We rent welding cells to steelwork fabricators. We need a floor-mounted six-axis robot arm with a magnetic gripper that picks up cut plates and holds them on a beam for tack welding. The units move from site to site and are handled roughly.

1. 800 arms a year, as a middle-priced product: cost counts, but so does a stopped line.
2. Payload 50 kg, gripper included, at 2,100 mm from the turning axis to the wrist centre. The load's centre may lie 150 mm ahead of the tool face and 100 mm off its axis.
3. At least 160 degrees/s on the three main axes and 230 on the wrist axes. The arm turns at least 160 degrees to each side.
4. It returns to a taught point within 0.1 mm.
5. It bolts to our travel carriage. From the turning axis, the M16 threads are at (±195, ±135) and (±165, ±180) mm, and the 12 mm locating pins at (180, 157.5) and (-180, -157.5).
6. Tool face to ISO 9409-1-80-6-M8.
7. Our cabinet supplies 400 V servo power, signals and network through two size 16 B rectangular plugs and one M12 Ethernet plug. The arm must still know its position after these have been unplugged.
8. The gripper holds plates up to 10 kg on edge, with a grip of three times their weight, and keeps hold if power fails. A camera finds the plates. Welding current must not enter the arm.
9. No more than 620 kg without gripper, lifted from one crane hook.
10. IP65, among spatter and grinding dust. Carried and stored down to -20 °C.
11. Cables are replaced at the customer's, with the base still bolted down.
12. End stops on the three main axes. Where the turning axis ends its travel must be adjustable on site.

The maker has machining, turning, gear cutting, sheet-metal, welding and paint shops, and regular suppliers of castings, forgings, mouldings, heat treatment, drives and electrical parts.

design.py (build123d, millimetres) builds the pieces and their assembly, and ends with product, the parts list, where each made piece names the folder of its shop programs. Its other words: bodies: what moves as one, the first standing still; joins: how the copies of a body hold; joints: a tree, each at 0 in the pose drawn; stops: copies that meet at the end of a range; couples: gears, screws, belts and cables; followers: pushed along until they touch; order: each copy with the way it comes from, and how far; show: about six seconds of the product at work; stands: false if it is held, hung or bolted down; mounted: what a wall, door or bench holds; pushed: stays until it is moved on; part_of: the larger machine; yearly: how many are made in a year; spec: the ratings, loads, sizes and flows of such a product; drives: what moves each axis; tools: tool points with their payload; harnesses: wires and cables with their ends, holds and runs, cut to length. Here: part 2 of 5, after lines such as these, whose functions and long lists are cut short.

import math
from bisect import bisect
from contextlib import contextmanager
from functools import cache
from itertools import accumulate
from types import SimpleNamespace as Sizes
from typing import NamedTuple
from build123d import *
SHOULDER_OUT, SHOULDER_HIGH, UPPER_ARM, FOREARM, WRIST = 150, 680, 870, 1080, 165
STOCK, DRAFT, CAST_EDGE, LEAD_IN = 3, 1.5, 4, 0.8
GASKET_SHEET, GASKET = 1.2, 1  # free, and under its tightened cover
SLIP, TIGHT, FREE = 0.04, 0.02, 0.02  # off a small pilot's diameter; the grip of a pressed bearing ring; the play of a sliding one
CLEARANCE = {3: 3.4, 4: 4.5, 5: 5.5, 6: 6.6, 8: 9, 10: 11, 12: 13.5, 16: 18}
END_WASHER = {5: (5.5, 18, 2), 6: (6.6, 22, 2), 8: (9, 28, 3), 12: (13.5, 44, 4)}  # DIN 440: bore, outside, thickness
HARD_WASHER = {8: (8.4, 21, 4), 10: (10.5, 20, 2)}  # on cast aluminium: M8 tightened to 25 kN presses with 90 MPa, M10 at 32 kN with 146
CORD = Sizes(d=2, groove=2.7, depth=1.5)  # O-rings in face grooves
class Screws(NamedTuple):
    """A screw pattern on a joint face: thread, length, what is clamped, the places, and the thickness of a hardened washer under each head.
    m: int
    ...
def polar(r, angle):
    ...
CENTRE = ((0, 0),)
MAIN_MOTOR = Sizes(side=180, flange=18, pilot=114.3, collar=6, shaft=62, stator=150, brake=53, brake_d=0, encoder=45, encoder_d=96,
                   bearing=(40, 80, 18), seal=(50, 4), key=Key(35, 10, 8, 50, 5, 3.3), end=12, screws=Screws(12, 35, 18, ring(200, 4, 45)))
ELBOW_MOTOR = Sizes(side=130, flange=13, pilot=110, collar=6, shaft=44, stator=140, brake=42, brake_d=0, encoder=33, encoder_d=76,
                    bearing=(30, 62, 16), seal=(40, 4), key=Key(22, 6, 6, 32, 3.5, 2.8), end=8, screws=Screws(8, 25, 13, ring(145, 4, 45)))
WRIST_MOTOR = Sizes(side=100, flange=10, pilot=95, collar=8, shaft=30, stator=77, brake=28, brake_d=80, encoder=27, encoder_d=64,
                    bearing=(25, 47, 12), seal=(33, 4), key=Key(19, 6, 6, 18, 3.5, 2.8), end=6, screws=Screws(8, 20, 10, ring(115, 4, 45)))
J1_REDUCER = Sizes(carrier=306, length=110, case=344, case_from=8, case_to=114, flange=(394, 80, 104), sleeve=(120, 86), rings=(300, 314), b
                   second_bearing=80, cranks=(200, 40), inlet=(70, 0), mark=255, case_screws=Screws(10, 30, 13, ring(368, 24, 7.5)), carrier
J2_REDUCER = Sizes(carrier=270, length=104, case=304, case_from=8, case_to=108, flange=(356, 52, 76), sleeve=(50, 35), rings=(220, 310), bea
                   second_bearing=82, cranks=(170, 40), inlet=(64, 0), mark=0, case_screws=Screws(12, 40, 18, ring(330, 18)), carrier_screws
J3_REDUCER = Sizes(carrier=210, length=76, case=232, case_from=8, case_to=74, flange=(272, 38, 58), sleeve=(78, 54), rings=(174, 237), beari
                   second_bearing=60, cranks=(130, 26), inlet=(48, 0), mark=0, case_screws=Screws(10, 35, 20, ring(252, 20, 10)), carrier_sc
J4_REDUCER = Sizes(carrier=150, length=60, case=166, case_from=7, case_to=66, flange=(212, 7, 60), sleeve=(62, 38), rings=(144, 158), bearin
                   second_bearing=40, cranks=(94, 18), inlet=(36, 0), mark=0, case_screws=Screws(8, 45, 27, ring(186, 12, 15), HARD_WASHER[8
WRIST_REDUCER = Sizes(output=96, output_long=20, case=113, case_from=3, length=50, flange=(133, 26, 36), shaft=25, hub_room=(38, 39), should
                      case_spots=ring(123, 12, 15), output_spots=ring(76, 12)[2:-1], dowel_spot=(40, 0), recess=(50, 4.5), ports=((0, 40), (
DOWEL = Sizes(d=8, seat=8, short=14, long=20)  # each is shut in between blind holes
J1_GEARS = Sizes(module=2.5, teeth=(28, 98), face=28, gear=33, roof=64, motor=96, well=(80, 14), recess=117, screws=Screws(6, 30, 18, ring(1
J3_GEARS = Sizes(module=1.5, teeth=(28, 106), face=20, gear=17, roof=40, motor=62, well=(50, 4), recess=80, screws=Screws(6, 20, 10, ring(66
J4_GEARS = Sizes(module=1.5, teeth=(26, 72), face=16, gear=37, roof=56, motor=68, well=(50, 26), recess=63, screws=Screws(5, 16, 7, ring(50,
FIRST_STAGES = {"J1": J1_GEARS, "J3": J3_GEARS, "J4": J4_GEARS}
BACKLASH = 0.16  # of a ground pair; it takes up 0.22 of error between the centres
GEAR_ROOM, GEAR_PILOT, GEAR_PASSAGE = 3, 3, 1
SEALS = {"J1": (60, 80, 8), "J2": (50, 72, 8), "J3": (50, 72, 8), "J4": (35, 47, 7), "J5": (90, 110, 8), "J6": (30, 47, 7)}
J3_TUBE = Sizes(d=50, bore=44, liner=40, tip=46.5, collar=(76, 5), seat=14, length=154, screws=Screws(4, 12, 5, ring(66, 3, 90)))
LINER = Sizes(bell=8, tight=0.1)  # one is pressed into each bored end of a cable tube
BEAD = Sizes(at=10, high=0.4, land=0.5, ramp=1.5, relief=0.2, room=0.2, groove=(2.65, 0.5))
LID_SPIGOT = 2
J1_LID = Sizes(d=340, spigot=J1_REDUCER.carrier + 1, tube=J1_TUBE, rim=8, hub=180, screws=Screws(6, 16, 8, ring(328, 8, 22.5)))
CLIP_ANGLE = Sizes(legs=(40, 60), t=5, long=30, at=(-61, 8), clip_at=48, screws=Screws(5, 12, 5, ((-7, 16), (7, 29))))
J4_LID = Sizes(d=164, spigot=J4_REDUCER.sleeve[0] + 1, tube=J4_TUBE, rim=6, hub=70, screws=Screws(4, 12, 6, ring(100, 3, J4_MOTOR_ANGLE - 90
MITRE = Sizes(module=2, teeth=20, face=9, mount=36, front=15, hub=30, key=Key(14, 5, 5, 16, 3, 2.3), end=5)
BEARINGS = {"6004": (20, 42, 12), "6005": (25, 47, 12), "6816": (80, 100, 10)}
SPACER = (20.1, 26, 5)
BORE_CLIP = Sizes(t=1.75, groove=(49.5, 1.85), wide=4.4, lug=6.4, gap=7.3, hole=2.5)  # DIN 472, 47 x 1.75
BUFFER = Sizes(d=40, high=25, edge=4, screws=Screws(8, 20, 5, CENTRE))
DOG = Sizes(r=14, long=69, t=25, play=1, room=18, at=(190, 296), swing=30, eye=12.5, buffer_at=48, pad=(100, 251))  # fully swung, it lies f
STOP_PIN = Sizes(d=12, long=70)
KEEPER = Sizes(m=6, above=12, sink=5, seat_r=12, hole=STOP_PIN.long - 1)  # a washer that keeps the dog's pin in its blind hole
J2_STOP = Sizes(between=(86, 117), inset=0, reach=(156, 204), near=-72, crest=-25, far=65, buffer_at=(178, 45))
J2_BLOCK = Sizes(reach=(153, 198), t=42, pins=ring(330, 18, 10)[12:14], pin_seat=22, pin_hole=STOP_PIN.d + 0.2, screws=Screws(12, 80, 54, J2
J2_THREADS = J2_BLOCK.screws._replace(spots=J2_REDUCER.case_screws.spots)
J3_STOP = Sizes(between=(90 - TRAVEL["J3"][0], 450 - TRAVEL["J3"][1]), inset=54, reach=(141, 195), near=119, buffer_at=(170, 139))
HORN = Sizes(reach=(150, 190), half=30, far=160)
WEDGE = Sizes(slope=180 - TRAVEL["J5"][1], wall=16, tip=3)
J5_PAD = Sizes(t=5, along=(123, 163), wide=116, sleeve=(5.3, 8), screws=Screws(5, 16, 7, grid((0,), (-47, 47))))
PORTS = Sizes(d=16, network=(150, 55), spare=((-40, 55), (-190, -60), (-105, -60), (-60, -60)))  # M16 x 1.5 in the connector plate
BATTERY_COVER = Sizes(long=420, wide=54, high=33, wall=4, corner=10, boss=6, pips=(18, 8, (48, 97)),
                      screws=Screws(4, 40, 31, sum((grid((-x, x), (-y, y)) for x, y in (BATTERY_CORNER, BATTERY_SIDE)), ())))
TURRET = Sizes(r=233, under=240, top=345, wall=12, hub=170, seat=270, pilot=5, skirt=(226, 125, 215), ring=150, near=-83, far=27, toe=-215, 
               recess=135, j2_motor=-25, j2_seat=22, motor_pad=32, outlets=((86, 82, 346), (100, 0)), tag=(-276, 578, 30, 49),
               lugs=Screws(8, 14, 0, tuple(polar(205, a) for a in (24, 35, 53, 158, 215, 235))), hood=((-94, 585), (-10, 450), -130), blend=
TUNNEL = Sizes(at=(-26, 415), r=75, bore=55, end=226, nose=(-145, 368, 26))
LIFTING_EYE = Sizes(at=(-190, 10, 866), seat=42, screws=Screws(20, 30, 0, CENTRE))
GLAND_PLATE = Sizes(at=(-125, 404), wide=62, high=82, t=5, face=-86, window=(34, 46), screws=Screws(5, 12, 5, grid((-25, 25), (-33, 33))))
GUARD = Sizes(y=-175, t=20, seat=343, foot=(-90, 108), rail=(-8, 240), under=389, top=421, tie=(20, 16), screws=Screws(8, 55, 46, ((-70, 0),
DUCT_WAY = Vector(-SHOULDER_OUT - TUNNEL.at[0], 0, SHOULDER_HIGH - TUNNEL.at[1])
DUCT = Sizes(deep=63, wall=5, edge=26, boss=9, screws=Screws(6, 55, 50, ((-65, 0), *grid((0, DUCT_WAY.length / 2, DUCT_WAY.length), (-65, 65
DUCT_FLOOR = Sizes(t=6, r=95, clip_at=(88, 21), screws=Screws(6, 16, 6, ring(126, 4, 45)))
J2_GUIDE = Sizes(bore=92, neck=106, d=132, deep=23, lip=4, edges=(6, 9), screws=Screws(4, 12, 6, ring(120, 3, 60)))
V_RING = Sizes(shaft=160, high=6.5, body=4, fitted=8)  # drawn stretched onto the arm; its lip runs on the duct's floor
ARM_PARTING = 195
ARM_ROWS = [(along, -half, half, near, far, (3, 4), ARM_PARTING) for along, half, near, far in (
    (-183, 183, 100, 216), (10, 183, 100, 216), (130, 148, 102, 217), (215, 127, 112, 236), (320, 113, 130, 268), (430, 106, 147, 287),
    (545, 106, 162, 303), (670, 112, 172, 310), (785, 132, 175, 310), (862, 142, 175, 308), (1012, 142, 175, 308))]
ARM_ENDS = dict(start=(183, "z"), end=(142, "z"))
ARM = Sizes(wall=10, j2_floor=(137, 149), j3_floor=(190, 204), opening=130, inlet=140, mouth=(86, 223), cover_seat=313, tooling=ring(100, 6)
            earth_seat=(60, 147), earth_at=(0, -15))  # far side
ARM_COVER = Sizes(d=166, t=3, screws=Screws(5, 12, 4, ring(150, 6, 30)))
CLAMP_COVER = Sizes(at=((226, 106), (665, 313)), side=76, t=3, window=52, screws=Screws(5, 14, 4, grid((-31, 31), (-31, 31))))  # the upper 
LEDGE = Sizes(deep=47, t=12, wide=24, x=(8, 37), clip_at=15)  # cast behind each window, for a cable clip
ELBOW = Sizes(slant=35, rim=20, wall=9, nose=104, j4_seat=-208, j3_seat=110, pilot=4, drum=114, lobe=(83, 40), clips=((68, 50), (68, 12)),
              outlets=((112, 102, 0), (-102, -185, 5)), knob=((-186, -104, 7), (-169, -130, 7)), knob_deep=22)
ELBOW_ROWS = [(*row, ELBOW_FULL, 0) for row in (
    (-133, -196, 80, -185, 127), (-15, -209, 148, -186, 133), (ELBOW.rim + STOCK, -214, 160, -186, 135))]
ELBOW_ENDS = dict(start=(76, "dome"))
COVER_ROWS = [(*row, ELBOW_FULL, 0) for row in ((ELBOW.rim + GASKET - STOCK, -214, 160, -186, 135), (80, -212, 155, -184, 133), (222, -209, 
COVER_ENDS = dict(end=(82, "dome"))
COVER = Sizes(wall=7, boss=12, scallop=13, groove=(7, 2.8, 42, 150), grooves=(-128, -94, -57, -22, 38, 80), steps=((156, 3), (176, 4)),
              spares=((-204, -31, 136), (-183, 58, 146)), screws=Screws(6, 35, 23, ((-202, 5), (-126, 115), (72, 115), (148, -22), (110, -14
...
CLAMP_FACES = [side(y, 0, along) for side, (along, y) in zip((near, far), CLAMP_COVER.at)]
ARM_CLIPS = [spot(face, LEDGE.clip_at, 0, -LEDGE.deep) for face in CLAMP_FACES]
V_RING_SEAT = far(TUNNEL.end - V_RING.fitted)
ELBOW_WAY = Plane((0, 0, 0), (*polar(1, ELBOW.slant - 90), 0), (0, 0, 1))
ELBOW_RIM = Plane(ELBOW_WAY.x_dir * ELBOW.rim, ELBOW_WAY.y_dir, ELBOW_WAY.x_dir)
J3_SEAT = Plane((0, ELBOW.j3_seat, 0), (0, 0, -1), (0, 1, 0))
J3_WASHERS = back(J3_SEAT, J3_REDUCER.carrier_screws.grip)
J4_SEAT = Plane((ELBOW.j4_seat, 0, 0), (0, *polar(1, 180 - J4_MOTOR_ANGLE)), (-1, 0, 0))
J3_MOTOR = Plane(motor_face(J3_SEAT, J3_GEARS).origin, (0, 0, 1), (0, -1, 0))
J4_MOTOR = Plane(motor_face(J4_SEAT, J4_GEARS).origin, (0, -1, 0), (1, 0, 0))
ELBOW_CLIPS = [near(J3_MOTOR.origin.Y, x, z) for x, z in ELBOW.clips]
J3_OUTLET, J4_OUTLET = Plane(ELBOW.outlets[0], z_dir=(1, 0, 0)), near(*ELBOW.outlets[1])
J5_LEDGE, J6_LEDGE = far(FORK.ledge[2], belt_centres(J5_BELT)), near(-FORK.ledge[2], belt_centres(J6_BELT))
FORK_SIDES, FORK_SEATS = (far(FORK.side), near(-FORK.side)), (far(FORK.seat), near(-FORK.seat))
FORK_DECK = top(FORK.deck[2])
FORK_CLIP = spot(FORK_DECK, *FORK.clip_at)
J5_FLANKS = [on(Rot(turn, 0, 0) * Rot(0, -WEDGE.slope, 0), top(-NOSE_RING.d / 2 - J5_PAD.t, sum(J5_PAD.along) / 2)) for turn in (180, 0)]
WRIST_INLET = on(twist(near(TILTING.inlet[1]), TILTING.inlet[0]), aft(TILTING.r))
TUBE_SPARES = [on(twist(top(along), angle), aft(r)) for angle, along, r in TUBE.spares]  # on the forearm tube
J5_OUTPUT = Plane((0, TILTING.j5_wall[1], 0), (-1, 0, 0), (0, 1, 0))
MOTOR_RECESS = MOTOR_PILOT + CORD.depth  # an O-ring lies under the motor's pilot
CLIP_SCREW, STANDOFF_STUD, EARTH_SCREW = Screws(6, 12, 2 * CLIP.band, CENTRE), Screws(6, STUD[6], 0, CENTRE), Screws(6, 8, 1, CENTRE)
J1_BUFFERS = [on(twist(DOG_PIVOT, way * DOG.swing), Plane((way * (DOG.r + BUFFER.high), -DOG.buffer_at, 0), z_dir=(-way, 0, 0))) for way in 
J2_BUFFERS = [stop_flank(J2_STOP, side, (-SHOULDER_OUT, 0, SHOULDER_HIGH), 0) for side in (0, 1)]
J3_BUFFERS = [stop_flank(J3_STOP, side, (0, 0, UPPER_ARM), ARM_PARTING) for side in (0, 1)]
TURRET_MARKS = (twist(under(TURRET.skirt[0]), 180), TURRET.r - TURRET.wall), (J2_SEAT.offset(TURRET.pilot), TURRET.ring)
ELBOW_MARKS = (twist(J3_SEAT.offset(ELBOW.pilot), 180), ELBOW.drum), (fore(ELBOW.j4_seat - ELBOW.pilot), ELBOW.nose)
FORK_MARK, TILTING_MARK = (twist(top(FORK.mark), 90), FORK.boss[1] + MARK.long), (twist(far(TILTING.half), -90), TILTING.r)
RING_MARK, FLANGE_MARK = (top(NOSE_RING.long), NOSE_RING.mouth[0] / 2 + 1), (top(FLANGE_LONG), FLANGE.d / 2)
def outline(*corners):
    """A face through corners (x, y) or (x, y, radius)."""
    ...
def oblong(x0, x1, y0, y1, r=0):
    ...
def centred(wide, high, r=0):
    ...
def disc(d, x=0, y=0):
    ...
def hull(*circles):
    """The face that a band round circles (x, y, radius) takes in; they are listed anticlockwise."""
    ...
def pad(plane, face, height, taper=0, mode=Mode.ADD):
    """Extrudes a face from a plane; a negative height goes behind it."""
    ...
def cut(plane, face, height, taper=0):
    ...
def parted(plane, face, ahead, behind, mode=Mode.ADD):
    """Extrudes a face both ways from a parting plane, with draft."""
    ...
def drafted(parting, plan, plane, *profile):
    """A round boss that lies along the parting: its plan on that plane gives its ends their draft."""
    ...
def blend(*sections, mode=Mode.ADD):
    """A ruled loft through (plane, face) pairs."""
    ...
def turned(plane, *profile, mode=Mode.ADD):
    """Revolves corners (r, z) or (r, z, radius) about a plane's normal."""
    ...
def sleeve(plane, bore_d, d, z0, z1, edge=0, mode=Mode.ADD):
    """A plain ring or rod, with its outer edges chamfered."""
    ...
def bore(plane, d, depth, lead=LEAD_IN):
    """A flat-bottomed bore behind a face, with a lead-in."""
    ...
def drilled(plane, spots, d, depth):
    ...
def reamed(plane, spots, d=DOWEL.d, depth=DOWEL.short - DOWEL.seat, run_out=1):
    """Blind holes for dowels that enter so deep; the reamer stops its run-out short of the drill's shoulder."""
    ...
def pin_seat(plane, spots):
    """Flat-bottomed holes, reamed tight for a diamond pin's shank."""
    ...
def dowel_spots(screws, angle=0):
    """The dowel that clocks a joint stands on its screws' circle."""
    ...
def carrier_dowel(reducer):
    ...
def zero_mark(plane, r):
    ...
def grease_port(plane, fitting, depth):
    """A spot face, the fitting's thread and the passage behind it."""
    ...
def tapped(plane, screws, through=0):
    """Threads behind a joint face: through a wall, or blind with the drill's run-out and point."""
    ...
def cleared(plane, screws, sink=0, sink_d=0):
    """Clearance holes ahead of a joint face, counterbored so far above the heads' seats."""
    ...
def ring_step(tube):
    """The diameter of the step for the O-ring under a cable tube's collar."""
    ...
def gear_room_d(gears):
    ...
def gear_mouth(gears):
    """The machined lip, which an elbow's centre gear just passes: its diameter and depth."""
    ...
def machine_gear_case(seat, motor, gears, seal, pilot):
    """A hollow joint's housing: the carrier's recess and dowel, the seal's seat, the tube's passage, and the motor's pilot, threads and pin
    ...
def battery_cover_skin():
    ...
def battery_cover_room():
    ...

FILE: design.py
@cache
def make_battery_cover():
    with BuildPart() as cover:
        add(battery_cover_skin())
        add(battery_cover_room(), mode=Mode.SUBTRACT)
        cut(under(GASKET), disc(2 * BATTERY_COVER.long), STOCK)
        cleared(top(0), BATTERY_COVER.screws, sink=STOCK)
    return cover.part


def upright_outline(inset=0):
    """The turret's upright seen from the side: the shoulder ring on a leg that leans forward."""
    r, (heel_x, heel_z) = 25, TURRET.heel
    foot = TURRET.top - 12 + r
    return hull((TURRET.toe + r, foot, r - inset), (heel_x - r + 2, foot, r - inset), (heel_x - r, heel_z, r - inset), (-SHOULDER_OUT, SHOULDER_HIGH, TURRET.ring - inset))


def tunnel_outline(inset=0):
    grow = lean(TUNNEL.end) - inset
    return hull((*TUNNEL.nose[:2], TUNNEL.nose[2] + grow), (TUNNEL.at[0] + 25, TUNNEL.nose[1] - 8, TUNNEL.nose[2] + grow), (*TUNNEL.at, TUNNEL.r + grow))


def hood_sections(inset=0):
    """The flare on the upright's near side, in which the motor cables turn."""
    (x0, z0), (x1, z1), y = TURRET.hood
    heel, low = TURRET.heel[0] - 4 - inset, TURRET.top - 6 + inset
    return [(near(TURRET.near + 2 * CAST_EDGE + inset), outline((x0 + inset, low), (heel, low), (heel - 6, TURRET.heel[1] + 20, 40), (-5 - inset, z0 - inset, 20), (x0 + 20 + inset, z0 - 50 - inset, 20))),
            (near(y + inset), outline((x1 + inset, low), (heel - 2, low), (heel - 6, TURRET.heel[1] - 25, 10), (heel - 22 + inset / 2, z1 - inset, 6), (x1 + 4 + inset, z1 - 10 - inset, 6)))]


def stop_lug_outline(stop, inner):
    (a, b), outer = stop.between, stop.reach[1]
    inner /= math.cos(math.radians(b - a) / 4)
    first, last = (lambda r, angle=angle, turn=turn: tuple(Vector(polar(r, angle)) + polar(stop.inset, angle + turn))[:2] for angle, turn in ((a, 90), (b, -90)))
    return outline(first(inner), (*first(outer), 5), (*last(outer), 5), last(inner), polar(inner, (a + b) / 2))


def eye_step_outline():
    """The lifting eye's seat is a level step across the lug's sloping top."""
    seat, corner = LIFTING_EYE.seat, 11
    return oblong(-seat - corner, seat / 2 + corner, -3 * corner, 0, corner)


def lug_end_outline():
    return hull(*((*polar(J2_STOP.buffer_at[0], -angle), 34) for angle in J2_STOP.between))


def keeper_seat_outline():
    return hull((0, 0, KEEPER.seat_r), (0, -KEEPER.above, KEEPER.seat_r))


def dog_pocket():
    """The dog swings in it, between two cheeks that carry the buffers."""
    half = lambda z: (DOG.r + BUFFER.high) / math.cos(math.radians(DOG.swing)) - lean(z, DOG.swing)
    low, high = TURRET.under - DOG.at[1], DOG.room
    with BuildPart(mode=Mode.PRIVATE) as pocket:
        pad(DOG_PIVOT.offset(-BUFFER.d), outline((-half(low), low), (half(low), low), (half(high), high, 6), (-half(high), high, 6)), 2 * BUFFER.d)
        sleeve(Plane.XY, 2 * TURRET.hub + 2, 2 * (TURRET.r - TURRET.wall + 3), 0, TURRET.top, mode=Mode.INTERSECT)
        for way in (1, -1):  # bosses round the pin
            cut(DOG_PIVOT.offset(way * (DOG.t / 2 + DOG.play)), oblong(-high, high, -high, 2 * high, DOG.r), way * DOG.t)
    return pocket.part


@cache
def turret_skin():
    t, parting, shoulder = TURRET, near(0), near(0, -SHOULDER_OUT, SHOULDER_HIGH)
    rise, (skirt, first, last) = lean(t.r), t.skirt
    motor, half = J1_MOTOR.origin, MAIN_MOTOR.side / 2 + 2
    with BuildPart() as lug:  # the skirt that hangs round the front
        sleeve(Plane.XY, 2 * (t.r - t.wall - 2), 2 * t.r, skirt - 2 * rise, t.under + 10)
        parted(parting, oblong(-2 * t.r, 2 * t.r, skirt - rise + 0.5, t.top), t.r + 1, t.r + 1, Mode.INTERSECT)
        pad(Plane.XY, outline((0, 0), polar(2 * t.r, first), polar(2 * t.r, (first + last) / 2), polar(2 * t.r, last)), t.top, mode=Mode.INTERSECT)
    with BuildPart() as upright:
        parted(parting, upright_outline(), -t.near, t.far)
        fillet(upright.faces().sort_by(Axis.Y)[0].edges(), 2 * CAST_EDGE)
    with BuildPart() as stop:
        parted(shoulder, stop_lug_outline(J2_STOP, t.ring - 8), -J2_STOP.near, t.far)
        turned(shoulder, (t.ring - 10, -J2_STOP.near), (J2_STOP.reach[1], -J2_STOP.crest), (J2_STOP.reach[1], -J2_STOP.near), mode=Mode.SUBTRACT)  # it slopes down to the ring
    with BuildPart() as skin:
        sleeve(Plane.XY, 0, 2 * t.r, t.under - rise - 1, t.top + rise + 1)
        pad(parting, oblong(-2 * t.r, 2 * t.r, t.under - rise + 2, t.top + rise - 2), t.r + 1, DRAFT, Mode.INTERSECT)
        fillet(skin.edges().filter_by(lambda edge: edge.center().Z > t.seat + J1_GEARS.roof and edge.center().Y < -1), CAST_EDGE)
        mirror(about=Plane.XZ)
        add([lug.part, upright.part])
        cove = oblong(-2, t.blend, -2, t.blend) - disc(2 * t.blend, t.blend, t.blend)  # blends the upright's near side into the deck
        blend(*((Plane((x, t.near + sunk, t.top + 2 - sunk), (0, 0, 1), (1, 0, 0)), cove.face()) for x, sunk in ((t.toe + 14, t.blend / 2), (t.toe + 30, 0.3), (t.hood[1][0], 0.3))))
        pad(parting, tunnel_outline(), -TUNNEL.end - STOCK, DRAFT)
        blend(*hood_sections())
        parted(parting, oblong(motor.X - half, motor.X + half + 3, motor.Z - t.motor_pad - 3, motor.Z + STOCK + 3, 4), half - motor.Y, half + motor.Y)
        add(stop.part)
        pad(shoulder, stop_lug_outline(J2_STOP, J2_STOP.reach[0]), -J2_STOP.far - STOCK, DRAFT)
        parted(twist(near(0, *t.tag[:2]), 15), centred(8, t.tag[2], 2), t.tag[3], 2)  # the pad on the leg's front runs on to the parting
        pad(near(t.near + 1, *GLAND_PLATE.at), centred(GLAND_PLATE.wide + 2, GLAND_PLATE.high + 2, 6), t.near + 1 - GLAND_PLATE.face + STOCK, DRAFT)
        turned(J2_MOTOR, (0, STOCK), (t.recess, STOCK), (t.recess + 2, t.j2_motor - t.near + 1), (0, t.j2_motor - t.near + 1), mode=Mode.SUBTRACT)
    return skin.part


@cache
def turret_room():
    t, inside = TURRET, TURRET.r - TURRET.wall
    roof, hub_face, gear_r = t.seat + J1_GEARS.roof, t.seat - t.pilot - STOCK, gear_room_d(J1_GEARS) / 2
    with BuildPart() as leg:
        pad(near(t.far - t.wall), upright_outline(t.wall + 3), t.far - t.near - 2 * t.wall)
        blend(*hood_sections(t.wall))
        cut(near(t.far, -SHOULDER_OUT, SHOULDER_HIGH), disc(2 * t.ring), t.far - t.near + 5)
    with BuildPart() as room:
        turned(Plane.XY, (0, t.skirt[0] - 10), (inside, t.skirt[0] - 10), (inside, t.top - t.wall - 2, 10), (t.hub, t.top - t.wall - 2, 10), (t.hub, hub_face),
               (gear_r, hub_face), (gear_r, roof, 2), (0, roof))
        cut(top(t.seat + 2, J1_MOTOR.origin.X, J1_MOTOR.origin.Y), disc(J1_GEARS.well[0] + 2 * t.wall) - disc(2 * t.hub - 10, -J1_MOTOR.origin.X, -J1_MOTOR.origin.Y), t.top - t.seat)
        for angle in (45, 135, 180, 225, 285):  # ribs between hub and rim
            cut(top(t.seat + 5).rotated((0, 0, angle)), oblong(t.hub - 8, t.r, -5, 5), t.top - t.seat)
        for z, r in ((t.seat + 5, t.hub - 8), (DOG.pad[1], t.hub + 7)):  # the J1 stop's block, which also feeds the hub
            cut(top(z), oblong(-DOG.pad[0], DOG.pad[0], DOG.pad[0], t.r) - disc(2 * r), t.top - z)
        add(dog_pocket())
        pad(J1_MOTOR.offset(-t.motor_pad - 1), disc(J1_GEARS.well[0] - 2 * STOCK), J1_GEARS.well[1] + STOCK + 1 - J1_GEARS.roof)
        pad(top(roof - 1), disc(SEALS["J1"][0] - 2), t.wall + 4)
        pad(top(roof + t.wall + 2.5), disc(SEALS["J1"][1] + 8), TUNNEL.at[1] - roof - t.wall)
        add(leg.part)
        pad(near(TUNNEL.end - 20), tunnel_outline(t.wall + 7), TUNNEL.end - 20)
        pad(far(0, *TUNNEL.at), disc(2 * TUNNEL.bore), TUNNEL.end + STOCK)
        pad(near(t.near + t.wall + 2, *GLAND_PLATE.at), centred(*GLAND_PLATE.window, 12), t.near + t.wall + 2 - GLAND_PLATE.face + STOCK)
    return room.part


def guard_seat_outline():
    return oblong(GUARD.foot[0] - 12, GUARD.foot[1] + 12, -GUARD.t / 2 - 2, GUARD.t / 2 + 2, 11)


def motor_pad_outline():
    half = MAIN_MOTOR.side / 2
    return oblong(-half - 2.5, half + 15, -half - 13, half + 13, 10)


def duct_seat_outline():
    return hull((0, 0, TUNNEL.r + 13), (10, -100, TUNNEL.r + 13))


@cache
def make_turret():
    t = TURRET
    with BuildPart() as turret:
        add(turret_skin())
        add(turret_room(), mode=Mode.SUBTRACT)
        cut(J1_SEAT.offset(t.pilot), disc(2 * t.hub + 10), STOCK)
        cut(under(t.skirt[0]), disc(3 * t.r), 3 * STOCK)
        cut(J1_MOTOR, motor_pad_outline(), 3 * STOCK)
        machine_gear_case(J1_SEAT, J1_MOTOR, J1_GEARS, SEALS["J1"], t.pilot)
        tapped(J1_SEAT, J1_REDUCER.carrier_screws)
        bore(J2_SEAT.offset(t.pilot), J2_REDUCER.carrier, t.pilot)
        bore(J2_SEAT, *SEALS["J2"][1:])
        pin_seat(J2_SEAT, carrier_dowel(J2_REDUCER))
        cut(J2_MOTOR, disc(2 * t.recess - 2), STOCK)
        bore(J2_MOTOR, MAIN_MOTOR.pilot, MOTOR_RECESS)
        drilled(J2_SEAT, CENTRE, SEALS["J2"][0] + 10, t.j2_seat - t.j2_motor)
        cleared(back(J2_SEAT), J2_REDUCER.carrier_screws, sink=t.j2_seat - t.j2_motor - J2_REDUCER.carrier_screws.grip)
        tapped(J2_MOTOR, MAIN_MOTOR.screws)
        cut(DUCT_FACE, duct_seat_outline(), t.r - TUNNEL.end + 2 * STOCK)
        tapped(DUCT_FACE, DUCT_FLOOR.screws)
        cut(GLAND_FACE, centred(GLAND_PLATE.wide + 4, GLAND_PLATE.high + 4), STOCK)
        tapped(GLAND_FACE, GLAND_PLATE.screws)
        cut(GUARD_SEAT, guard_seat_outline(), 2 * STOCK)
        tapped(GUARD_SEAT, GUARD.screws)
        tapped(top(t.top + 2 * STOCK), t.lugs, through=t.wall + 3 * STOCK)  # for the fixture and the user's brackets
        cut(EYE_STEP, eye_step_outline(), J2_STOP.far + STOCK - EYE_STEP.origin.Y)
        tapped(EYE_SEAT, LIFTING_EYE.screws)
        for flank in J1_BUFFERS + J2_BUFFERS:
            tapped(flank, BUFFER.screws)
        cut(J2_SEAT.offset(J2_STOP.far - t.j2_seat), lug_end_outline(), STOCK)
        cut(DOG_PIN_FACE, keeper_seat_outline(), KEEPER.sink + STOCK)
        reamed(DOG_PIN_FACE, CENTRE, STOP_PIN.d, KEEPER.hole)
        tapped(KEEPER_SEAT, end_screw(KEEPER.m))
        grease_port(J1_OUTLET, PLUG, t.wall + 2 * STOCK)
        grease_port(J2_OUTLET, PLUG, t.j2_seat - t.j2_motor)
        for mark in TURRET_MARKS:
            zero_mark(*mark)
    return turret.part


def duct_outline(inset=0):
    return hull((0, 0, TUNNEL.r - inset), (DUCT_WAY.length, 0, TUNNEL.r - inset))


@cache
def cable_duct_skin():
    with BuildPart() as skin:
        pad(top(GASKET - STOCK), duct_outline(), DUCT.deep + STOCK - GASKET, DRAFT)
        fillet(skin.edges().group_by(Axis.Z)[-1], DUCT.edge)
    return skin.part


@cache
def cable_duct_room():
    with BuildPart() as room:
        pad(top(GASKET - STOCK), duct_outline(DUCT.wall), DUCT.deep + STOCK - GASKET - DUCT.wall, DRAFT)
        fillet(room.edges().group_by(Axis.Z)[-1], DUCT.edge - DUCT.wall)
        for x, y in DUCT.screws.spots:
            cut(top(DUCT.deep), disc(2 * DUCT.boss + 4, x, y), -DUCT.deep - STOCK, DRAFT)
    return room.part


@cache
def make_cable_duct():
    with BuildPart() as duct:
        add(cable_duct_skin())
        add(cable_duct_room(), mode=Mode.SUBTRACT)
        cut(under(GASKET), duct_outline(-5), STOCK)
        cleared(top(0), DUCT.screws, sink=DUCT.deep - DUCT.screws.grip)
    return duct.part


ARM_WAY = Plane((0, 0, 0), (0, 0, 1), (0, 1, 0))


@cache
def upper_arm_skin():
    with BuildPart() as skin:
        add(body(ARM_ROWS, at=ARM_WAY, **ARM_ENDS))
        for face, reducer, floor in ((ARM_J2, J2_REDUCER, ARM.j2_floor[0]), (ARM_J3, J3_REDUCER, ARM.j3_floor[0] - STOCK)):
            r, pocket, high, deep = reducer.flange[0] / 2, reducer.case / 2 - STOCK, ARM_PARTING - 2 - face.origin.Y, floor - face.origin.Y
            turned(face, (0, STOCK), (r, STOCK), (r + lean(high), -high), (0, -high))
            turned(face, (0, STOCK), (pocket, STOCK), (pocket - lean(deep + STOCK), -deep, 2), (0, -deep), mode=Mode.SUBTRACT)
        pad(far(ARM_PARTING), disc(2 * ARM.mouth[0]), ARM.mouth[1] + STOCK - ARM_PARTING, DRAFT)
        pad(near(ARM_PARTING, 0, UPPER_ARM), stop_lug_outline(J3_STOP, J3_STOP.reach[0]), ARM_PARTING - J3_STOP.near, DRAFT)
        pad(ARM_COVER_FACE.offset(-30), disc(ARM_COVER.d + 4), 30 + STOCK, DRAFT)
        for face in CLAMP_FACES:
            pad(face.offset(-20), centred(CLAMP_COVER.side + 4, CLAMP_COVER.side + 4, 10), 20 + STOCK, DRAFT)
    return skin.part


@cache
def upper_arm_room():
    with BuildPart() as room:
        add(body(ARM_ROWS, ARM.wall, at=ARM_WAY, **ARM_ENDS))
        cut(near(ARM.j2_floor[1]), disc(J2_REDUCER.flange[0] + 12), ARM.j2_floor[1])
        cut(near(ARM.j3_floor[1] + STOCK, 0, UPPER_ARM), disc(J3_REDUCER.flange[0] + 12), ARM.j3_floor[1])
        cut(ARM_COVER_FACE.offset(-22), disc(ARM_COVER.d + 4), 30)
        pad(far(ARM_PARTING - 10), disc(ARM.inlet), ARM.mouth[1] + STOCK - ARM_PARTING + 10)
        pad(ARM_COVER_FACE.offset(-40), disc(ARM.opening), 40 + STOCK)
        for face in CLAMP_FACES:
            cut(face, centred(CLAMP_COVER.side, CLAMP_COVER.side, 7), -19)
            pad(face.offset(-40), centred(CLAMP_COVER.window, CLAMP_COVER.window, 10), 40 + STOCK)
            cut(face.offset(-LEDGE.deep), oblong(*LEDGE.x, -LEDGE.wide / 2, LEDGE.wide / 2, 3), -LEDGE.t)
            cut(face, oblong(CLAMP_COVER.window / 2 + 1, LEDGE.x[1], -LEDGE.wide / 2, LEDGE.wide / 2, 3), -LEDGE.deep)
    return room.part


def clamp_seat_outline():
    return centred(CLAMP_COVER.side + 6, CLAMP_COVER.side + 6, 9)

@cache
def make_upper_arm():
    floor, inside = ARM.j3_floor
    with BuildPart() as arm:
        add(upper_arm_skin())
        add(upper_arm_room(), mode=Mode.SUBTRACT, clean=False)
        for face, reducer, screws, depth in ((ARM_J2, J2_REDUCER, J2_THREADS, ARM.j2_floor[0] - STOCK), (ARM_J3, J3_REDUCER, J3_REDUCER.case_screws, floor)):
            cut(face, disc(reducer.flange[0] + 4), STOCK)
            bore(face, reducer.case, depth - face.origin.Y)
            tapped(face, screws)
        reamed(ARM_J2, J2_BLOCK.pins, STOP_PIN.d, J2_BLOCK.pin_seat, run_out=0)
        reamed(ARM_J3, dowel_spots(J3_REDUCER.case_screws), run_out=0)
        for flank in J3_BUFFERS:
            tapped(flank, BUFFER.screws)
        cut(far(ARM.mouth[1]), disc(2 * ARM.mouth[0]), STOCK)
        sleeve(V_RING_SEAT, V_RING.shaft, 2 * ARM.mouth[0] + 4, 0, V_RING.fitted, mode=Mode.SUBTRACT)
        for clip in ARM_CLIPS:
            tapped(clip, CLIP_SCREW, through=LEDGE.t)
        drilled(near(ARM.j2_floor[0]), ARM.tooling, CLEARANCE[6], ARM.j2_floor[1] - ARM.j2_floor[0])  # for the fixture
        cut(J3_TUBE_SEAT, disc(J3_TUBE.collar[0] + 2), STOCK)
        bore(J3_TUBE_SEAT, J3_TUBE.d + 1, inside - floor, lead=0)
        bore(J3_TUBE_SEAT, ring_step(J3_TUBE), CORD.depth, lead=0)
        tapped(J3_TUBE_SEAT, J3_TUBE.screws)
        cut(far(ARM.earth_seat[1]), disc(ARM.earth_seat[0]), STOCK)
        tapped(ARM_EARTH, EARTH_SCREW, through=ARM.earth_seat[1] - ARM.j2_floor[0])
        cut(ARM_COVER_FACE, disc(ARM_COVER.d + 10), STOCK)
        tapped(ARM_COVER_FACE, ARM_COVER.screws)
        for face in CLAMP_FACES:
            cut(face, clamp_seat_outline(), 2 * STOCK)
            tapped(face, CLAMP_COVER.screws)
    return arm.part


@cache
def elbow_housing_skin():
    face, (inner, outer), root = ELBOW.j3_seat + ELBOW.pilot + STOCK, HORN.reach, J3_MOTOR.origin.Y
    plan = oblong(ELBOW.j4_seat - ELBOW.pilot - STOCK - 2, 2 * ELBOW.drum, -2 * ELBOW.nose, face + 2.5)
    bosses = [drafted(Plane.XY, plan, end, *profile) for end, profile in (
        (J4_SEAT.offset(ELBOW.pilot + STOCK), [(0, STOCK), (ELBOW.nose, STOCK), (ELBOW.nose + 3, -90), (0, -90)]),
        (far(face), [(0, STOCK), (ELBOW.drum, STOCK), (ELBOW.drum, -55), (0, -55)]),
        (far(face, 0, -centres(J3_GEARS)), [(0, STOCK), (ELBOW.lobe[1] - STOCK, STOCK), (ELBOW.lobe[0] - 5, -40, 15), (ELBOW.lobe[0] - 5, -58), (0, -58)]))]
    with BuildPart() as skin:
        add(body(ELBOW_ROWS, at=ELBOW_WAY, **ELBOW_ENDS))
        for boss in bosses:
            add(boss, clean=False)
        parted(Plane.XY, outline((-outer, root), (-ELBOW.nose, root), (-ELBOW.nose, ELBOW.j3_seat), (-inner, ELBOW.j3_seat, CAST_EDGE),
                                 (-inner, HORN.far, CAST_EDGE), (-outer, HORN.far, CAST_EDGE)), HORN.half, HORN.half)
        parted(Plane.XY, hull(*ELBOW.knob), 2, ELBOW.knob_deep)
    return skin.part


def clip_pad_outline(r):
    return hull(*((*at, r) for at in ELBOW.clips))


@cache
def elbow_housing_room():
    j3_pad, j4_pad = centred(ELBOW_MOTOR.side, ELBOW_MOTOR.side, 14), centred(WRIST_MOTOR.side + 2, WRIST_MOTOR.side + 2, 10)
    with BuildPart() as room:
        add(body(ELBOW_ROWS, ELBOW.wall, at=ELBOW_WAY, **ELBOW_ENDS))
        cut(near(J3_MOTOR.origin.Y + 2), hull((0, 0, ELBOW.drum - 4), (0, -centres(J3_GEARS), ELBOW.lobe[0])), -100)
        cut(J3_MOTOR.offset(STOCK), j3_pad, -10)
        cut(near(J3_MOTOR.origin.Y - STOCK), clip_pad_outline(10), -10)
        cut(fore(J4_MOTOR.origin.X - 2), disc(J4_REDUCER.case), 100)
        cut(J4_MOTOR.offset(STOCK), j4_pad, -70)
        for x, y in COVER.screws.spots:
            turned(spot(ELBOW_RIM, x, y), (0, 2 * STOCK), (COVER.boss - 2, 2 * STOCK), (COVER.boss - 2, -30, 8), (0, -30), mode=Mode.SUBTRACT)
        for seat, gears, seal in ((J3_SEAT, J3_GEARS, SEALS["J3"]), (J4_SEAT, J4_GEARS, SEALS["J4"])):
            r, out, (mouth, lip) = gear_room_d(gears) / 2, ELBOW.pilot + 3 * STOCK, gear_mouth(gears)
            turned(seat, (0, out), (mouth / 2 - STOCK, out), (mouth / 2 - STOCK, -lip), (r, -lip), (r, -gears.roof, 2),
                   (seal[0] / 2 - 1, -gears.roof), (seal[0] / 2 - 1, -gears.motor - 10), (0, -gears.motor - 10))
        pad(J3_MOTOR.offset(2 * STOCK), disc(J3_GEARS.well[0] - 2 * STOCK), J3_GEARS.well[1] - J3_GEARS.motor - STOCK)
    return room.part


def j3_face_outline():
    return hull((0, 0, ELBOW.drum + 2), (centres(J3_GEARS), 0, ELBOW.lobe[1] + 12))


def j3_washer_seats():
    """The washers of each group of carrier screws share one curved pocket."""
    spots, wide = J3_REDUCER.carrier_screws.spots, HARD_WASHER[J3_REDUCER.carrier_screws.m][1] + 1
    arcs = [Edge.make_three_point_arc(first, second, last) for first, second, last in zip(spots[::4], spots[1::4], spots[3::4])]
    return [SlotArc(arc, wide, mode=Mode.PRIVATE).face() for arc in arcs]


def outlet_deep(seat, gears, outlet):
    """From a radial outlet's face into the gear room."""
    return (outlet.origin - seat.origin).dot(outlet.z_dir) - gear_mouth(gears)[0] / 2 + STOCK


@cache
def make_elbow_housing():
    washer_seats = j3_washer_seats()
    with BuildPart() as housing:
        add(elbow_housing_skin())
        add(elbow_housing_room(), mode=Mode.SUBTRACT, clean=False)
        cut(ELBOW_RIM, disc(600), 2 * STOCK)
        cut(J3_SEAT.offset(ELBOW.pilot), j3_face_outline(), 3 * STOCK)
        cut(J4_SEAT.offset(ELBOW.pilot), disc(2 * ELBOW.nose + 10), 3 * STOCK)
        cut(J3_MOTOR, centred(ELBOW_MOTOR.side + 2, ELBOW_MOTOR.side + 2, 10), STOCK)
        cut(J4_MOTOR, centred(WRIST_MOTOR.side + 3, WRIST_MOTOR.side + 3, 10), STOCK)
        machine_gear_case(J3_SEAT, J3_MOTOR, J3_GEARS, SEALS["J3"], ELBOW.pilot)
        machine_gear_case(J4_SEAT, J4_MOTOR, J4_GEARS, SEALS["J4"], ELBOW.pilot)
        cleared(back(J3_SEAT), J3_REDUCER.carrier_screws)
        for seat in washer_seats:
            cut(J3_WASHERS, seat, J3_GEARS.motor - J3_REDUCER.carrier_screws.grip)
        tapped(J4_SEAT, J4_REDUCER.carrier_screws)
        tapped(ELBOW_RIM, COVER.screws)
        cut(near(J3_MOTOR.origin.Y), clip_pad_outline(11), STOCK)
        for clip in ELBOW_CLIPS:
            tapped(clip, STANDOFF_STUD)
        cut(J4_OUTLET, disc(PLUG.seat), 2 * PLUG.seat)
        for seat, gears, outlet, mark in zip((J3_SEAT, J4_SEAT), (J3_GEARS, J4_GEARS), (J3_OUTLET, J4_OUTLET), ELBOW_MARKS):
            bore(seat, *gear_mouth(gears), lead=0)
            grease_port(outlet, PLUG, outlet_deep(seat, gears, outlet))
            zero_mark(*mark)
    return housing.part


COVER_WAY = Plane((0, 0, -ELBOW.rim), (0, 0, 1), (0, 1, 0))  # the cover stands on the housing's rim


def elbow_rim_outline(inset):
    _, y0, y1, z0, z1, full, mid = ELBOW_ROWS[-1]
    face = Face(COVER_WAY * section(ELBOW.rim, y0 + inset, y1 - inset, z0 + inset, z1 - inset, full, mid, lean(1), 0))
    return face if face.normal_at().Z > 0 else -face


def cover_point(angle):
    """A place on the cover's rim, so many degrees above the front, and the way out of the skin there."""
    _, y0, y1, z0, z1, full, _ = COVER_ROWS[0]
    rim = COVER_WAY * section(*COVER_ROWS[0], lean(1), 0)
    u, w = polar(1, angle)
    _, point, _ = rim.distance_to_with_closest_points(COVER_WAY.from_local_coords((COVER_ROWS[0][0], (y0 + y1) / 2 - u * (y1 - y0) / 2, w * (z1 if w > 0 else -z0))))
    out = rim.tangent_at(point).cross(Vector(0, 0, 1))
    return point, out * math.copysign(1, out.dot(point))


def dome_outline(z, inset):
    """The cover's section so far above its rim, where it has begun to close."""
    end, y0, y1, z0, z1, full, mid = COVER_ROWS[-1]
    share = math.sqrt(1 - (1 - (end - ELBOW.rim - z) / COVER_ENDS["end"][0]) ** 2)
    y, half = (y0 + y1) / 2, share * (y1 - y0) / 2 - inset
    face = Face(COVER_WAY * section(ELBOW.rim, y - half, y + half, share * z0 + inset, share * z1 - inset, full, mid, lean(1), 0))
    return face if face.normal_at().Z > 0 else -face


@cache
def cover_spares():
    """The seats of the spare screws, on the cover's skin."""
    skin = max(body(COVER_ROWS, at=COVER_WAY, **COVER_ENDS).shells(), key=lambda shell: shell.area)
    nearest = [(point, min(skin.faces(), key=lambda face: face.distance_to(point))) for point in (skin.closest_points(at)[0] for at in COVER.spares)]
    return [Plane(point, z_dir=face.normal_at(point)) for point, face in nearest]


@cache
def elbow_cover_room():
    with BuildPart() as room:
        add(body(COVER_ROWS, COVER.wall, at=COVER_WAY, **COVER_ENDS))
        for x, y in COVER.screws.spots:
            cut(top(COVER_ROWS[-1][0]), disc(2 * COVER.boss + 14, x, y), -COVER_ROWS[-1][0] - 2 * STOCK, 1)
    return room.part


@cache
def elbow_cover_skin():
    r, depth, start, end = COVER.groove
    with BuildPart() as skin:
        add(body(COVER_ROWS, at=COVER_WAY, **COVER_ENDS))
        for x, y in COVER.screws.spots:
            edge = elbow_rim_outline(0).outer_wire().closest_points((x, y, 0))[0]
            seat, r_head, high = Plane((x, y, COVER.screws.grip), edge - (x, y, 0)), COVER.scallop / 2, COVER_ROWS[-1][0]
            blend(*((seat.offset(z), hull((0, 0, r_head + lean(z, 1)), (3 * r_head, 0, 2.5 * r_head + lean(z, 1)))) for z in (0, high)), mode=Mode.SUBTRACT)
        for point, out in map(cover_point, COVER.grooves):
            along = Plane(point + out * (r - depth - 1), z_dir=Vector(0, 0, 1) - out * lean(1))
            turned(along, (0, start - ELBOW.rim), (r, start - ELBOW.rim, r - 1), (r + 1, end), (0, end), mode=Mode.SUBTRACT)
        for z, ledge in COVER.steps:
            riser = Solid.make_loft([(top(z + high) * dome_outline(z, ledge + lean(high, 5))).outer_wire() for high in (0, 10)], ruled=True)
            add(Solid.make_cylinder(300, 10, top(z)) - riser, mode=Mode.SUBTRACT, clean=False)
    return skin.part


@cache
def make_elbow_cover():
    with BuildPart() as cover:
        add(elbow_cover_skin())
        add(elbow_cover_room(), mode=Mode.SUBTRACT, clean=False)
        cut(under(GASKET), disc(600), 2 * STOCK)
        cleared(top(0), COVER.screws)
        for seat in cover_spares():
            tapped(seat.offset(1), SPARE_SCREW, through=COVER.wall + STOCK)
    return cover.part


@cache
def forearm_tube_skin():
    flange, grip = TUBE.flange / 2 + STOCK, J4_REDUCER.case_screws.grip + STOCK
    first, last, toe = -STOCK - 2, TUBE.long + STOCK + 1, TUBE.root / 2 + TUBE.blend
    barrel = drafted(aft(0), oblong(first, last, -2 * flange, 2 * flange), Plane.XY, (0, 0), (toe, 0), (toe, grip), (TUBE.root / 2, grip + 2, TUBE.blend),
                     (TUBE.tip / 2, last + 1), (0, last + 1))
    collar = drafted(aft(0), oblong(first, grip + 1.5, -2 * flange, 2 * flange), Plane.XY, (0, first - 1), (flange, first - 1), (flange, grip + 2), (0, grip + 2))
    with BuildPart() as skin:
        add([barrel, collar])
    return skin.part


@cache
def forearm_tube_room():
    floor, hole = TUBE.long - TUBE.end_wall - TUBE_SEAT_STOCK, TUBE.spigot[0] / 2 - STOCK
    with BuildPart() as room:
        turned(Plane.XY, (0, -3 * STOCK), (TUBE.root / 2 - TUBE.root_wall, -3 * STOCK), (TUBE.tip / 2 - TUBE.wall, floor, 2), (hole, floor),
               (hole, TUBE.long + 3 * STOCK), (0, TUBE.long + 3 * STOCK))
    return room.part


TUBE_RECESS = J4_REDUCER.case_to - J4_REDUCER.flange[2] + J4_LID.rim + FLOAT


@cache
def make_forearm_tube():
    screws = J4_REDUCER.case_screws
    with BuildPart() as tube:
        add(forearm_tube_skin())
        add(forearm_tube_room(), mode=Mode.SUBTRACT)
        for face in (under(0), top(TUBE.long)):
            cut(face, disc(2 * TUBE.flange), 3 * STOCK)
        sleeve(Plane.XY, TUBE.flange, 2 * TUBE.flange, 0, 2 * screws.grip, mode=Mode.SUBTRACT)
        sleeve(Plane.XY, TUBE.root + 12, 2 * TUBE.flange, screws.grip, 2 * screws.grip, mode=Mode.SUBTRACT)
        bore(under(0), J4_REDUCER.case, TUBE_RECESS)
        bore(top(TUBE.long), TUBE.spigot[0], TUBE.end_wall)
        cut(under(TUBE.long - TUBE.end_wall), disc(TUBE.seat), TUBE_SEAT_STOCK)
        cleared(top(0), screws)
        cleared(under(TUBE.long), TUBE.screws)
        reamed(under(0), dowel_spots(screws), run_out=0)
        reamed(top(TUBE.long), dowel_spots(TUBE.screws), run_out=0)
        for seat in TUBE_SPARES:
            tapped(seat.offset(1), SPARE_SCREW, through=TUBE.root_wall + STOCK)
    return tube.part


def side_outline(inset=0):
    """The fork and its covers seen from the side."""
    x, z, r = FORK.long - FORK.corner, FORK.r - FORK.corner, FORK.corner - inset
    return hull((0, 0, FORK.r - inset), (x, -z, r), (x, z, r))


def wedge_outline(inset, end):
    """The J5 stop seen from the side."""
    apex = (NOSE_RING.d / 2 + J5_PAD.t + inset) / math.sin(math.radians(WEDGE.slope))
    return outline((apex, 0, WEDGE.tip), *((end, way * lean(end - apex, WEDGE.slope)) for way in (-1, 1)))


@cache
def wrist_fork_skin():
    f, side, (boss_r, boss_y) = FORK, FORK.side + STOCK + 1, FORK.boss
    hubs = [drafted(Plane.XY, oblong(-2 * f.r, 2 * f.r, *sorted((way * (boss_y - 1), way * 3 * f.r))), face,
                    (0, -2), (boss_r, -2), (f.boss_root, f.gap + 3 - boss_y), (f.boss_root, f.r), (0, f.r))
            for way, face in ((1, far(boss_y)), (-1, near(-boss_y)))]
    with BuildPart() as root:
        add(body(FORK_ROWS))
        parted(Plane.XY, oblong(0, f.root + TUBE.spigot[1] + STOCK, -2 * f.r, 2 * f.r), f.r, f.r, Mode.INTERSECT)
    with BuildPart() as gap:
        for way in (1, -1):
            pad(top(way * (f.r + 1)), oblong(-2 * f.r, f.gap_end + 2, -f.gap - 2, f.gap + 2, 20), -way * (f.r + 1), DRAFT)
        add(hubs, mode=Mode.SUBTRACT)
        cut(near(side), wedge_outline(0, f.gap_end + f.wall), 2 * side)
    with BuildPart() as skin:
        pad(near(side), side_outline(), 2 * side)
        parted(Plane.XY, oblong(-2 * f.r, 2 * f.long, -side, side), f.r + 1, f.r + 1, Mode.INTERSECT)
        add(root.part, clean=False)
        add(gap.part, mode=Mode.SUBTRACT, clean=False)
        pad(top(f.r - 1), oblong(f.deck[0], f.deck[1], -f.web, f.ledge[1], 8), f.deck[2] + STOCK - f.r + 1, DRAFT)
        pad(top(f.r - f.rim, *f.socket_at), disc(2 * PORTS.d), f.deck[2] + STOCK - f.r + f.rim, DRAFT)
    return skin.part


@cache
def wrist_fork_room():
    f, (window, inside, ledge) = FORK, FORK.ledge
    high, out = f.r - f.rim, f.side + 2 * STOCK
    with BuildPart() as room:
        pad(aft(f.gap_end + f.wall + 2), centred(2 * high, 2 * inside, 8), f.bay[1] - f.gap_end - f.wall)
        blend((aft(f.bay[1] + 2), centred(2 * high, 2 * inside, 8)), (aft(f.root - f.root_wall), centred(2 * inside, 2 * inside - 6, 30)))
        turned(aft(f.root - f.root_wall), (0, -1), (f.bell[0] / 2, -1), (f.gland / 2 - 2, f.bell[1]), (0, f.bell[1]))  # the wires fan out behind the gland
        pad(near(f.side), oblong(*f.bay, -window, window, 6), 2 * f.side)
        for face in (far(0), near(0)):
            pad(face.offset(f.web), side_outline(f.rim), out - f.web)
            pad(face.offset(ledge + STOCK), side_outline(f.rim) & oblong(f.gap_end + f.wall + 2, f.long, -f.r, f.r), f.web - ledge)
            pad(face.offset(f.boss[1] - STOCK), disc(WRIST_REDUCER.case - 2 * STOCK), f.web - f.boss[1] + 2 * STOCK)
        pad(near(window), wedge_outline(WEDGE.wall, f.bay[0]), 2 * window)
        front, (thick, start) = -MOTOR_PLATE.long / 2 - JACK.gap, JACK.finger
        for seat in (J5_LEDGE, J6_LEDGE):  # fingers for the jack screws
            cut(seat.offset(inside - ledge), oblong(front - thick, front + STOCK, start, f.r), ledge - inside + MOTOR_PLATE.t)
    return room.part


def plate_seat_outline():
    x, y = MOTOR_PLATE.long / 2, MOTOR_PLATE.high / 2 + 1
    return oblong(-x - JACK.gap, x + MOTOR_PLATE.slot + 2, -y, y, 6)


@cache
def make_wrist_fork():
    f = FORK
    with BuildPart() as fork:
        add(wrist_fork_skin())
        add(wrist_fork_room(), mode=Mode.SUBTRACT, clean=False)
        for side, seat, ledge in zip(FORK_SIDES, FORK_SEATS, (J5_LEDGE, J6_LEDGE)):
            cut(side, side_outline(-5), 2 * STOCK)
            tapped(side, SIDE_COVER.screws)
            cut(seat, disc(WRIST_REDUCER.flange[0] + 1), f.side - f.seat)
            bore(seat, WRIST_REDUCER.case, f.seat - f.boss[1] + 2)
            tapped(seat, J5_CASE_SCREWS, through=f.seat - f.boss[1] + 2)
            cut(ledge, plate_seat_outline(), MOTOR_PLATE.t)
            tapped(ledge, MOTOR_PLATE.screws, through=f.ledge[2] - f.ledge[1] + 1)
        sleeve(aft(f.root), piloted(TUBE.spigot[0]), 3 * f.r, 0, 3 * STOCK, mode=Mode.SUBTRACT)
        cut(aft(f.root + TUBE.spigot[1]), disc(2 * f.r), 2 * STOCK)
        tapped(aft(f.root), TUBE.screws)
        reamed(aft(f.root), dowel_spots(TUBE.screws), depth=DOWEL.seat)
        drilled(aft(f.root + TUBE.spigot[1]), CENTRE, f.gland, f.root_wall + TUBE.spigot[1])
        cut(FORK_DECK, oblong(f.deck[0] - 5, f.long, -f.side, f.side), STOCK)
        for screws in (DRIVER.screws, IO_MODULE.screws):
            tapped(FORK_DECK, screws, through=f.rim + 2)
        drilled(FORK_DECK, (f.socket_at,), PORTS.d, f.rim + 4)
        tapped(FORK_CLIP, STANDOFF_STUD, through=f.rim + 2)
        for flank in J5_FLANKS:
            tapped(flank, J5_PAD.screws)
        zero_mark(*FORK_MARK)
    return fork.part


@cache
def side_cover_skin():
    with BuildPart() as skin:
        pad(top(GASKET - STOCK), side_outline(), SIDE_COVER.high + STOCK, DRAFT)
        fillet(skin.edges().group_by(Axis.Z)[-1], SIDE_COVER.edge)
    return skin.part


@cache
def side_cover_room():
    with BuildPart() as room:
        pad(top(GASKET - STOCK), side_outline(SIDE_COVER.rim), SIDE_COVER.high + STOCK - SIDE_COVER.wall, DRAFT)
        fillet(room.edges().group_by(Axis.Z)[-1], SIDE_COVER.wall)
    return room.part


@cache
def make_side_cover():
    with BuildPart() as cover:
        add(side_cover_skin())
        add(side_cover_room(), mode=Mode.SUBTRACT)
        cut(top(GASKET), side_outline(-5), -STOCK)
        cleared(top(0), SIDE_COVER.screws, sink=SIDE_COVER.high, sink_d=SIDE_COVER.scallop)
    return cover.part


@cache
def tilting_body_skin():
    t = TILTING
    end, tip = t.half + STOCK + 1, t.face + STOCK + 1
    hub = drafted(Plane.XY, centred(3 * t.r, 2 * end), far(0), (0, -end - 1), (t.r, -end - 1), (t.r, end + 1), (0, end + 1))
    nose = drafted(Plane.XY, centred(2 * tip, 3 * t.r), fore(0), (0, 20), (t.neck, 20), (t.neck, t.flare[0] - 1, 3), (t.r, t.flare[1] - 6, 8), (t.r, tip + 1), (0, tip + 1))
    with BuildPart() as skin:
        add([hub, nose])
        turned(aft(0), (0, t.r - 10), (t.plug + 2, t.r - 10), (t.plug, t.r + STOCK), (0, t.r + STOCK + 0.5))  # boss of the grease plug
    return skin.part


@cache
def tilting_body_room():
    t, pocket, out = TILTING, WRIST_REDUCER.case / 2 - STOCK, TILTING.half + 2 * STOCK
    inner, outer, pilot = t.j5_wall[0] - STOCK, t.j5_wall[1] + 2 + STOCK, t.face - (WRIST_REDUCER.length - WRIST_REDUCER.flange[2]) + 2
    with BuildPart() as room:
        turned(far(0), (0, -out), (t.room / 2 - STOCK, -out), (t.room / 2 - STOCK, inner), (20, inner), (20, outer), (pocket, outer), (pocket, out), (0, out))
        turned(fore(0), (0, 0), (19, 0), (19, pilot), (pocket, pilot), (pocket, t.face + 2 * STOCK), (0, t.face + 2 * STOCK))
    return room.part


J6_POCKET = WRIST_REDUCER.length - WRIST_REDUCER.flange[2] + CORD.depth
J6_BEARING_BACK = TILTING.input_bearing + BEARINGS["6005"][2]  # from the wrist centre to the 6005's face on the reducer's side
BORE_CLIP_FLANK = fore(-J6_BEARING_BACK - BORE_CLIP.t)  # the side of the groove that takes the thrust


@cache
def make_tilting_body():
    t, open_side, nose = TILTING, near(-TILTING.half), fore(-TILTING.face)
    with BuildPart() as part:
        add(tilting_body_skin())
        add(tilting_body_room(), mode=Mode.SUBTRACT)
        for face in (far(t.half), open_side):
            cut(face, disc(2 * t.r + 2), 2 * STOCK)
        cut(nose, disc(3 * t.r), 2 * STOCK)
        bore(far(t.half), WRIST_REDUCER.case + 2, t.half - t.j5_wall[1] - 2)
        bore(J5_OUTPUT.offset(2), WRIST_REDUCER.output, 2, lead=0)
        cleared(back(J5_OUTPUT), J5_OUTPUT_SCREWS)
        drilled(J5_OUTPUT, (WRIST_REDUCER.dowel_spot,), DOWEL.d, DOWEL.short - DOWEL.seat + 0.5)
        bore(open_side, *SEALS["J5"][1:])
        bore(open_side, BEARINGS["6816"][1] - TIGHT, t.half - t.bearing, lead=0)
        bore(open_side, t.room, t.half + t.j5_wall[0], lead=0)
        bore(nose, WRIST_REDUCER.case, J6_POCKET)
        bore(nose.offset(-J6_POCKET), BEARINGS["6005"][1] + FREE, t.face - J6_POCKET - t.input_bearing + t.end_play)
        bore(BORE_CLIP_FLANK, *BORE_CLIP.groove, lead=0)
        bore(nose, BEARINGS["6005"][1] - 3, t.face - MITRE.mount, lead=0)
        tapped(nose, J5_CASE_SCREWS)
        cut(aft(t.r), disc(3 * t.plug), 2 * STOCK)
        drilled(aft(t.r), CENTRE, t.plug, t.r - t.room / 2 + 1)
        grease_port(WRIST_INLET, NIPPLE, t.r - t.room / 2 + 1)
        zero_mark(*TILTING_MARK)
    return part.part


# ---------------------------------------------------------------- turned pieces
def stepped(*steps, edge=0.5):
    """The outside of a turned piece from its (diameter, from, to) steps, with each convex corner chamfered."""
    sizes, corners = [0, *(d for d, _, _ in steps), 0], []
    for (d, z0, z1), before, after in zip(steps, sizes, sizes[2:]):
        first, last = min(edge, (d - before) / 2), min(edge, (d - after) / 2)
        corners += [(d / 2 - first, z0), (d / 2, z0 + first)] if first > 0 else [(d / 2, z0)]
        corners += [(d / 2, z1 - last), (d / 2 - last, z1)] if last > 0 else [(d / 2, z1)]
    return [c for c, following in zip(corners, corners[1:] + [(0, 0)]) if math.dist(c, following) > 1e-6]


def hollow(*steps, edge=0.5):
    """The inside of a turned piece, likewise; it runs back along the axis, so that it closes the outside."""
    wide = 2 * max(d for d, _, _ in steps)
    return [(wide / 2 - r, z) for r, z in stepped(*((wide - d, z0, z1) for d, z0, z1 in steps), edge=edge)][::-1]


def tooth_half_angle(module, teeth, r):
    """Half the angle that a 20 degree involute tooth takes up at radius r."""
    base = module * teeth / 2 * math.cos(math.radians(20))
    involute = lambda angle: math.tan(angle) - angle
    at_pitch = (math.pi / 2 - BACKLASH / (2 * module)) / teeth
    return math.degrees(at_pitch + involute(math.radians(20)) - involute(math.acos(base / max(r, base))))


def gear_outline(module, teeth):
    pitch = module * teeth / 2
    flank = [(r, tooth_half_angle(module, teeth, r)) for r in (pitch - 1.25 * module, pitch - 0.1 * module, pitch + module)]
    edges = []
    for k in range(teeth):
        middle = 360 * k / teeth
        up, down = [polar(r, middle - a) for r, a in flank], [polar(r, middle + a) for r, a in flank[::-1]]
        following = polar(flank[0][0], middle + 360 / teeth - flank[0][1])
        edges += [Edge.make_three_point_arc(*up), Edge.make_line(up[2], down[0]), Edge.make_three_point_arc(*down), Edge.make_line(down[2], following)]
    return Face(Wire(edges))


def hub_keyway(key, z0, z1):
    cut(top(z0), oblong(0, key.shaft / 2 + key.in_hub, -key.b / 2, key.b / 2), z1 - z0)


def key_seat(key, middle):
    """The floor of a shaft's keyway, which looks along x."""
    return Plane((key.shaft / 2 - key.in_shaft, 0, middle), (0, 0, 1), (1, 0, 0))


def key_outline(key):
    return hull(((key.b - key.length) / 2, 0, key.b / 2), ((key.length - key.b) / 2, 0, key.b / 2))

def end_screw(m):
    """Holds a pinion, pulley or mitre gear on its shaft, under a large washer."""
    return Screws(m, {5: 12, 6: 12, 8: 16, 12: 25}[m], END_WASHER[m][2], CENTRE)


def centre_gear_profile(gears):
    tip, web = gears.module * (gears.teeth[1] + 2), GEAR_PILOT + gears.screws.grip
    return stepped((tip, 0, gears.face)) + hollow((gears.reducer.sleeve[0], 0, GEAR_PILOT), (gears.reducer.sleeve[1] - 1, GEAR_PILOT, web), (gears.recess, web, gears.face))


@cache
def make_centre_gear(gears_of):
    gears = FIRST_STAGES[gears_of]
    with BuildPart() as gear:
        turned(Plane.XY, *centre_gear_profile(gears))
        cleared(top(GEAR_PILOT), gears.screws)
        pad(Plane.XY, gear_outline(gears.module, gears.teeth[1]), gears.face, mode=Mode.INTERSECT)
    return gear.part


def pinion_long(gears):
    return gears.motor - gears.gear - gears.servo.collar


def pinion_profile(gears):
    long, pitch = pinion_long(gears), gears.module * gears.teeth[0]
    return stepped((pitch - 4 * gears.module, 0, long - gears.face), (pitch + 2 * gears.module, long - gears.face, long)) + hollow((gears.servo.key.shaft, 0, long))


@cache
def make_pinion(gears_of):
    gears = FIRST_STAGES[gears_of]
    with BuildPart() as pinion:
        turned(Plane.XY, *pinion_profile(gears))
        hub_keyway(gears.servo.key, 0, pinion_long(gears))
        pad(Plane.XY, gear_outline(gears.module, gears.teeth[0]), pinion_long(gears), mode=Mode.INTERSECT)
    return pinion.part


def bead_grooves(tube):
    """From and to, along the tube: the groove behind its tip, then the one behind its collar."""
    first, last = BEAD.at - BEAD.room, BEAD.at - BEAD.room + BEAD.groove[0]
    return (tube.length - last, tube.length - first), (first - tube.collar[1], last - tube.collar[1])


def cable_tube_profile(tube):
    """Its tip is a 20 degree cone, which opens the seal's lip."""
    (collar, high), cone = tube.collar, (tube.d - tube.tip) / 2 / lean(1, 20)
    outside = stepped((collar, -high, 0), (tube.d + 1 - SLIP, 0, tube.seat), (tube.d, tube.seat, tube.length), edge=LEAD_IN)[:-2]
    inside, r, floor = hollow((tube.bore, -high, tube.length), edge=0.3), tube.bore / 2, tube.bore / 2 + BEAD.groove[1]
    grooves = [corner for z0, z1 in bead_grooves(tube) for corner in ((r, z1), (floor, z1), (floor, z0), (r, z0))]
    return [*outside, (tube.d / 2, tube.length - cone), (tube.tip / 2, tube.length), *inside[:2], *grooves, *inside[2:]]


def liner_profile(tube):
    """It lines half the tube, and its bell mouth covers the steel's edge."""
    long, r, flare = (tube.length + tube.collar[1] - 1) // 2, tube.liner / 2, (tube.tip - tube.liner) / 2 - 1
    seat, neck, crest = (tube.bore + LINER.tight) / 2, (tube.bore - BEAD.relief) / 2, tube.bore / 2 + BEAD.high
    bead = [(neck, 0), (neck, BEAD.at), (crest, BEAD.at), (crest, BEAD.at + BEAD.land), (seat, BEAD.at + BEAD.land + BEAD.ramp)]
    return [*stepped((tube.tip, -LINER.bell, 0)), *bead, (seat, long - 0.5), (seat - 0.5, long),
            (r + 0.5, long), (r, long - 0.5), (r, 0), (r + flare / 3, flare - LINER.bell), (r + flare, -LINER.bell)]


def revolved(profile):
    with BuildPart() as piece:
        turned(Plane.XY, *profile)
    return piece.part


def cable_guide_profile():
    g, high = J2_GUIDE, -DUCT_FLOOR.t - J2_GUIDE.lip
    return [*stepped((g.neck, high, 0), (g.d, 0, g.deep)), (g.bore / 2, g.deep, g.edges[1]), (g.bore / 2, high, g.edges[0])]


def make_j2_cable_guide():
    with BuildPart() as guide:
        turned(Plane.XY, *cable_guide_profile())
        cleared(Plane.XY, J2_GUIDE.screws, sink=J2_GUIDE.deep - J2_GUIDE.screws.grip)
    return guide.part


def make_cable_tube(tube):
    with BuildPart() as piece:
        turned(Plane.XY, *cable_tube_profile(tube))
        cleared(under(0), tube.screws)
    return piece.part


LID_ANGLE = Plane(J1_LID_FACE.location.inverse() * ANGLE_SEAT.location)
SPACER_PROFILE = stepped((SPACER[1], 0, SPACER[2]), edge=0.3) + hollow((SPACER[0], 0, SPACER[2]), edge=0.3)


def lid_profile(lid):
    tube, floor = lid.tube, lid.tube.seat - CORD.depth
    return (stepped((lid.spigot - SLIP, -LID_SPIGOT, 0), (lid.d, 0, lid.rim), (lid.hub, lid.rim, tube.seat))
            + hollow((tube.d + 1, -LID_SPIGOT, floor), (ring_step(tube), floor, tube.seat), edge=0.3))


def make_lid(lid):
    with BuildPart() as piece:
        turned(Plane.XY, *lid_profile(lid))
        tapped(top(lid.tube.seat), lid.tube.screws)
        cleared(Plane.XY, lid.screws)
        if lid is J1_LID:
            tapped(LID_ANGLE, CLIP_ANGLE.screws)
    return piece.part


def make_spacer():
    return revolved(SPACER_PROFILE)


def insulating_bush_profile():
    (bore_d, d, long), (collar, high) = INSULATOR.bush, INSULATOR.collar
    return stepped((collar, -high, 0), (d - 0.2, 0, long)) + hollow((bore_d, -high, long), edge=0)


def make_insulating_bush():
    return revolved(insulating_bush_profile())


def nose_ring_profile():
    n, (mouth, deep) = NOSE_RING, NOSE_RING.mouth
    return stepped((n.d, 0, n.long), edge=1.5) + hollow((WRIST_REDUCER.case, 0, n.long - deep), (mouth, n.long - deep, n.long), edge=0.3)


def make_nose_ring():
    with BuildPart() as piece:
        turned(Plane.XY, *nose_ring_profile())
        cleared(top(-J5_CASE_SCREWS.grip), NOSE_RING.screws, sink=NOSE_RING.screws.m)
        zero_mark(*RING_MARK)
    return piece.part
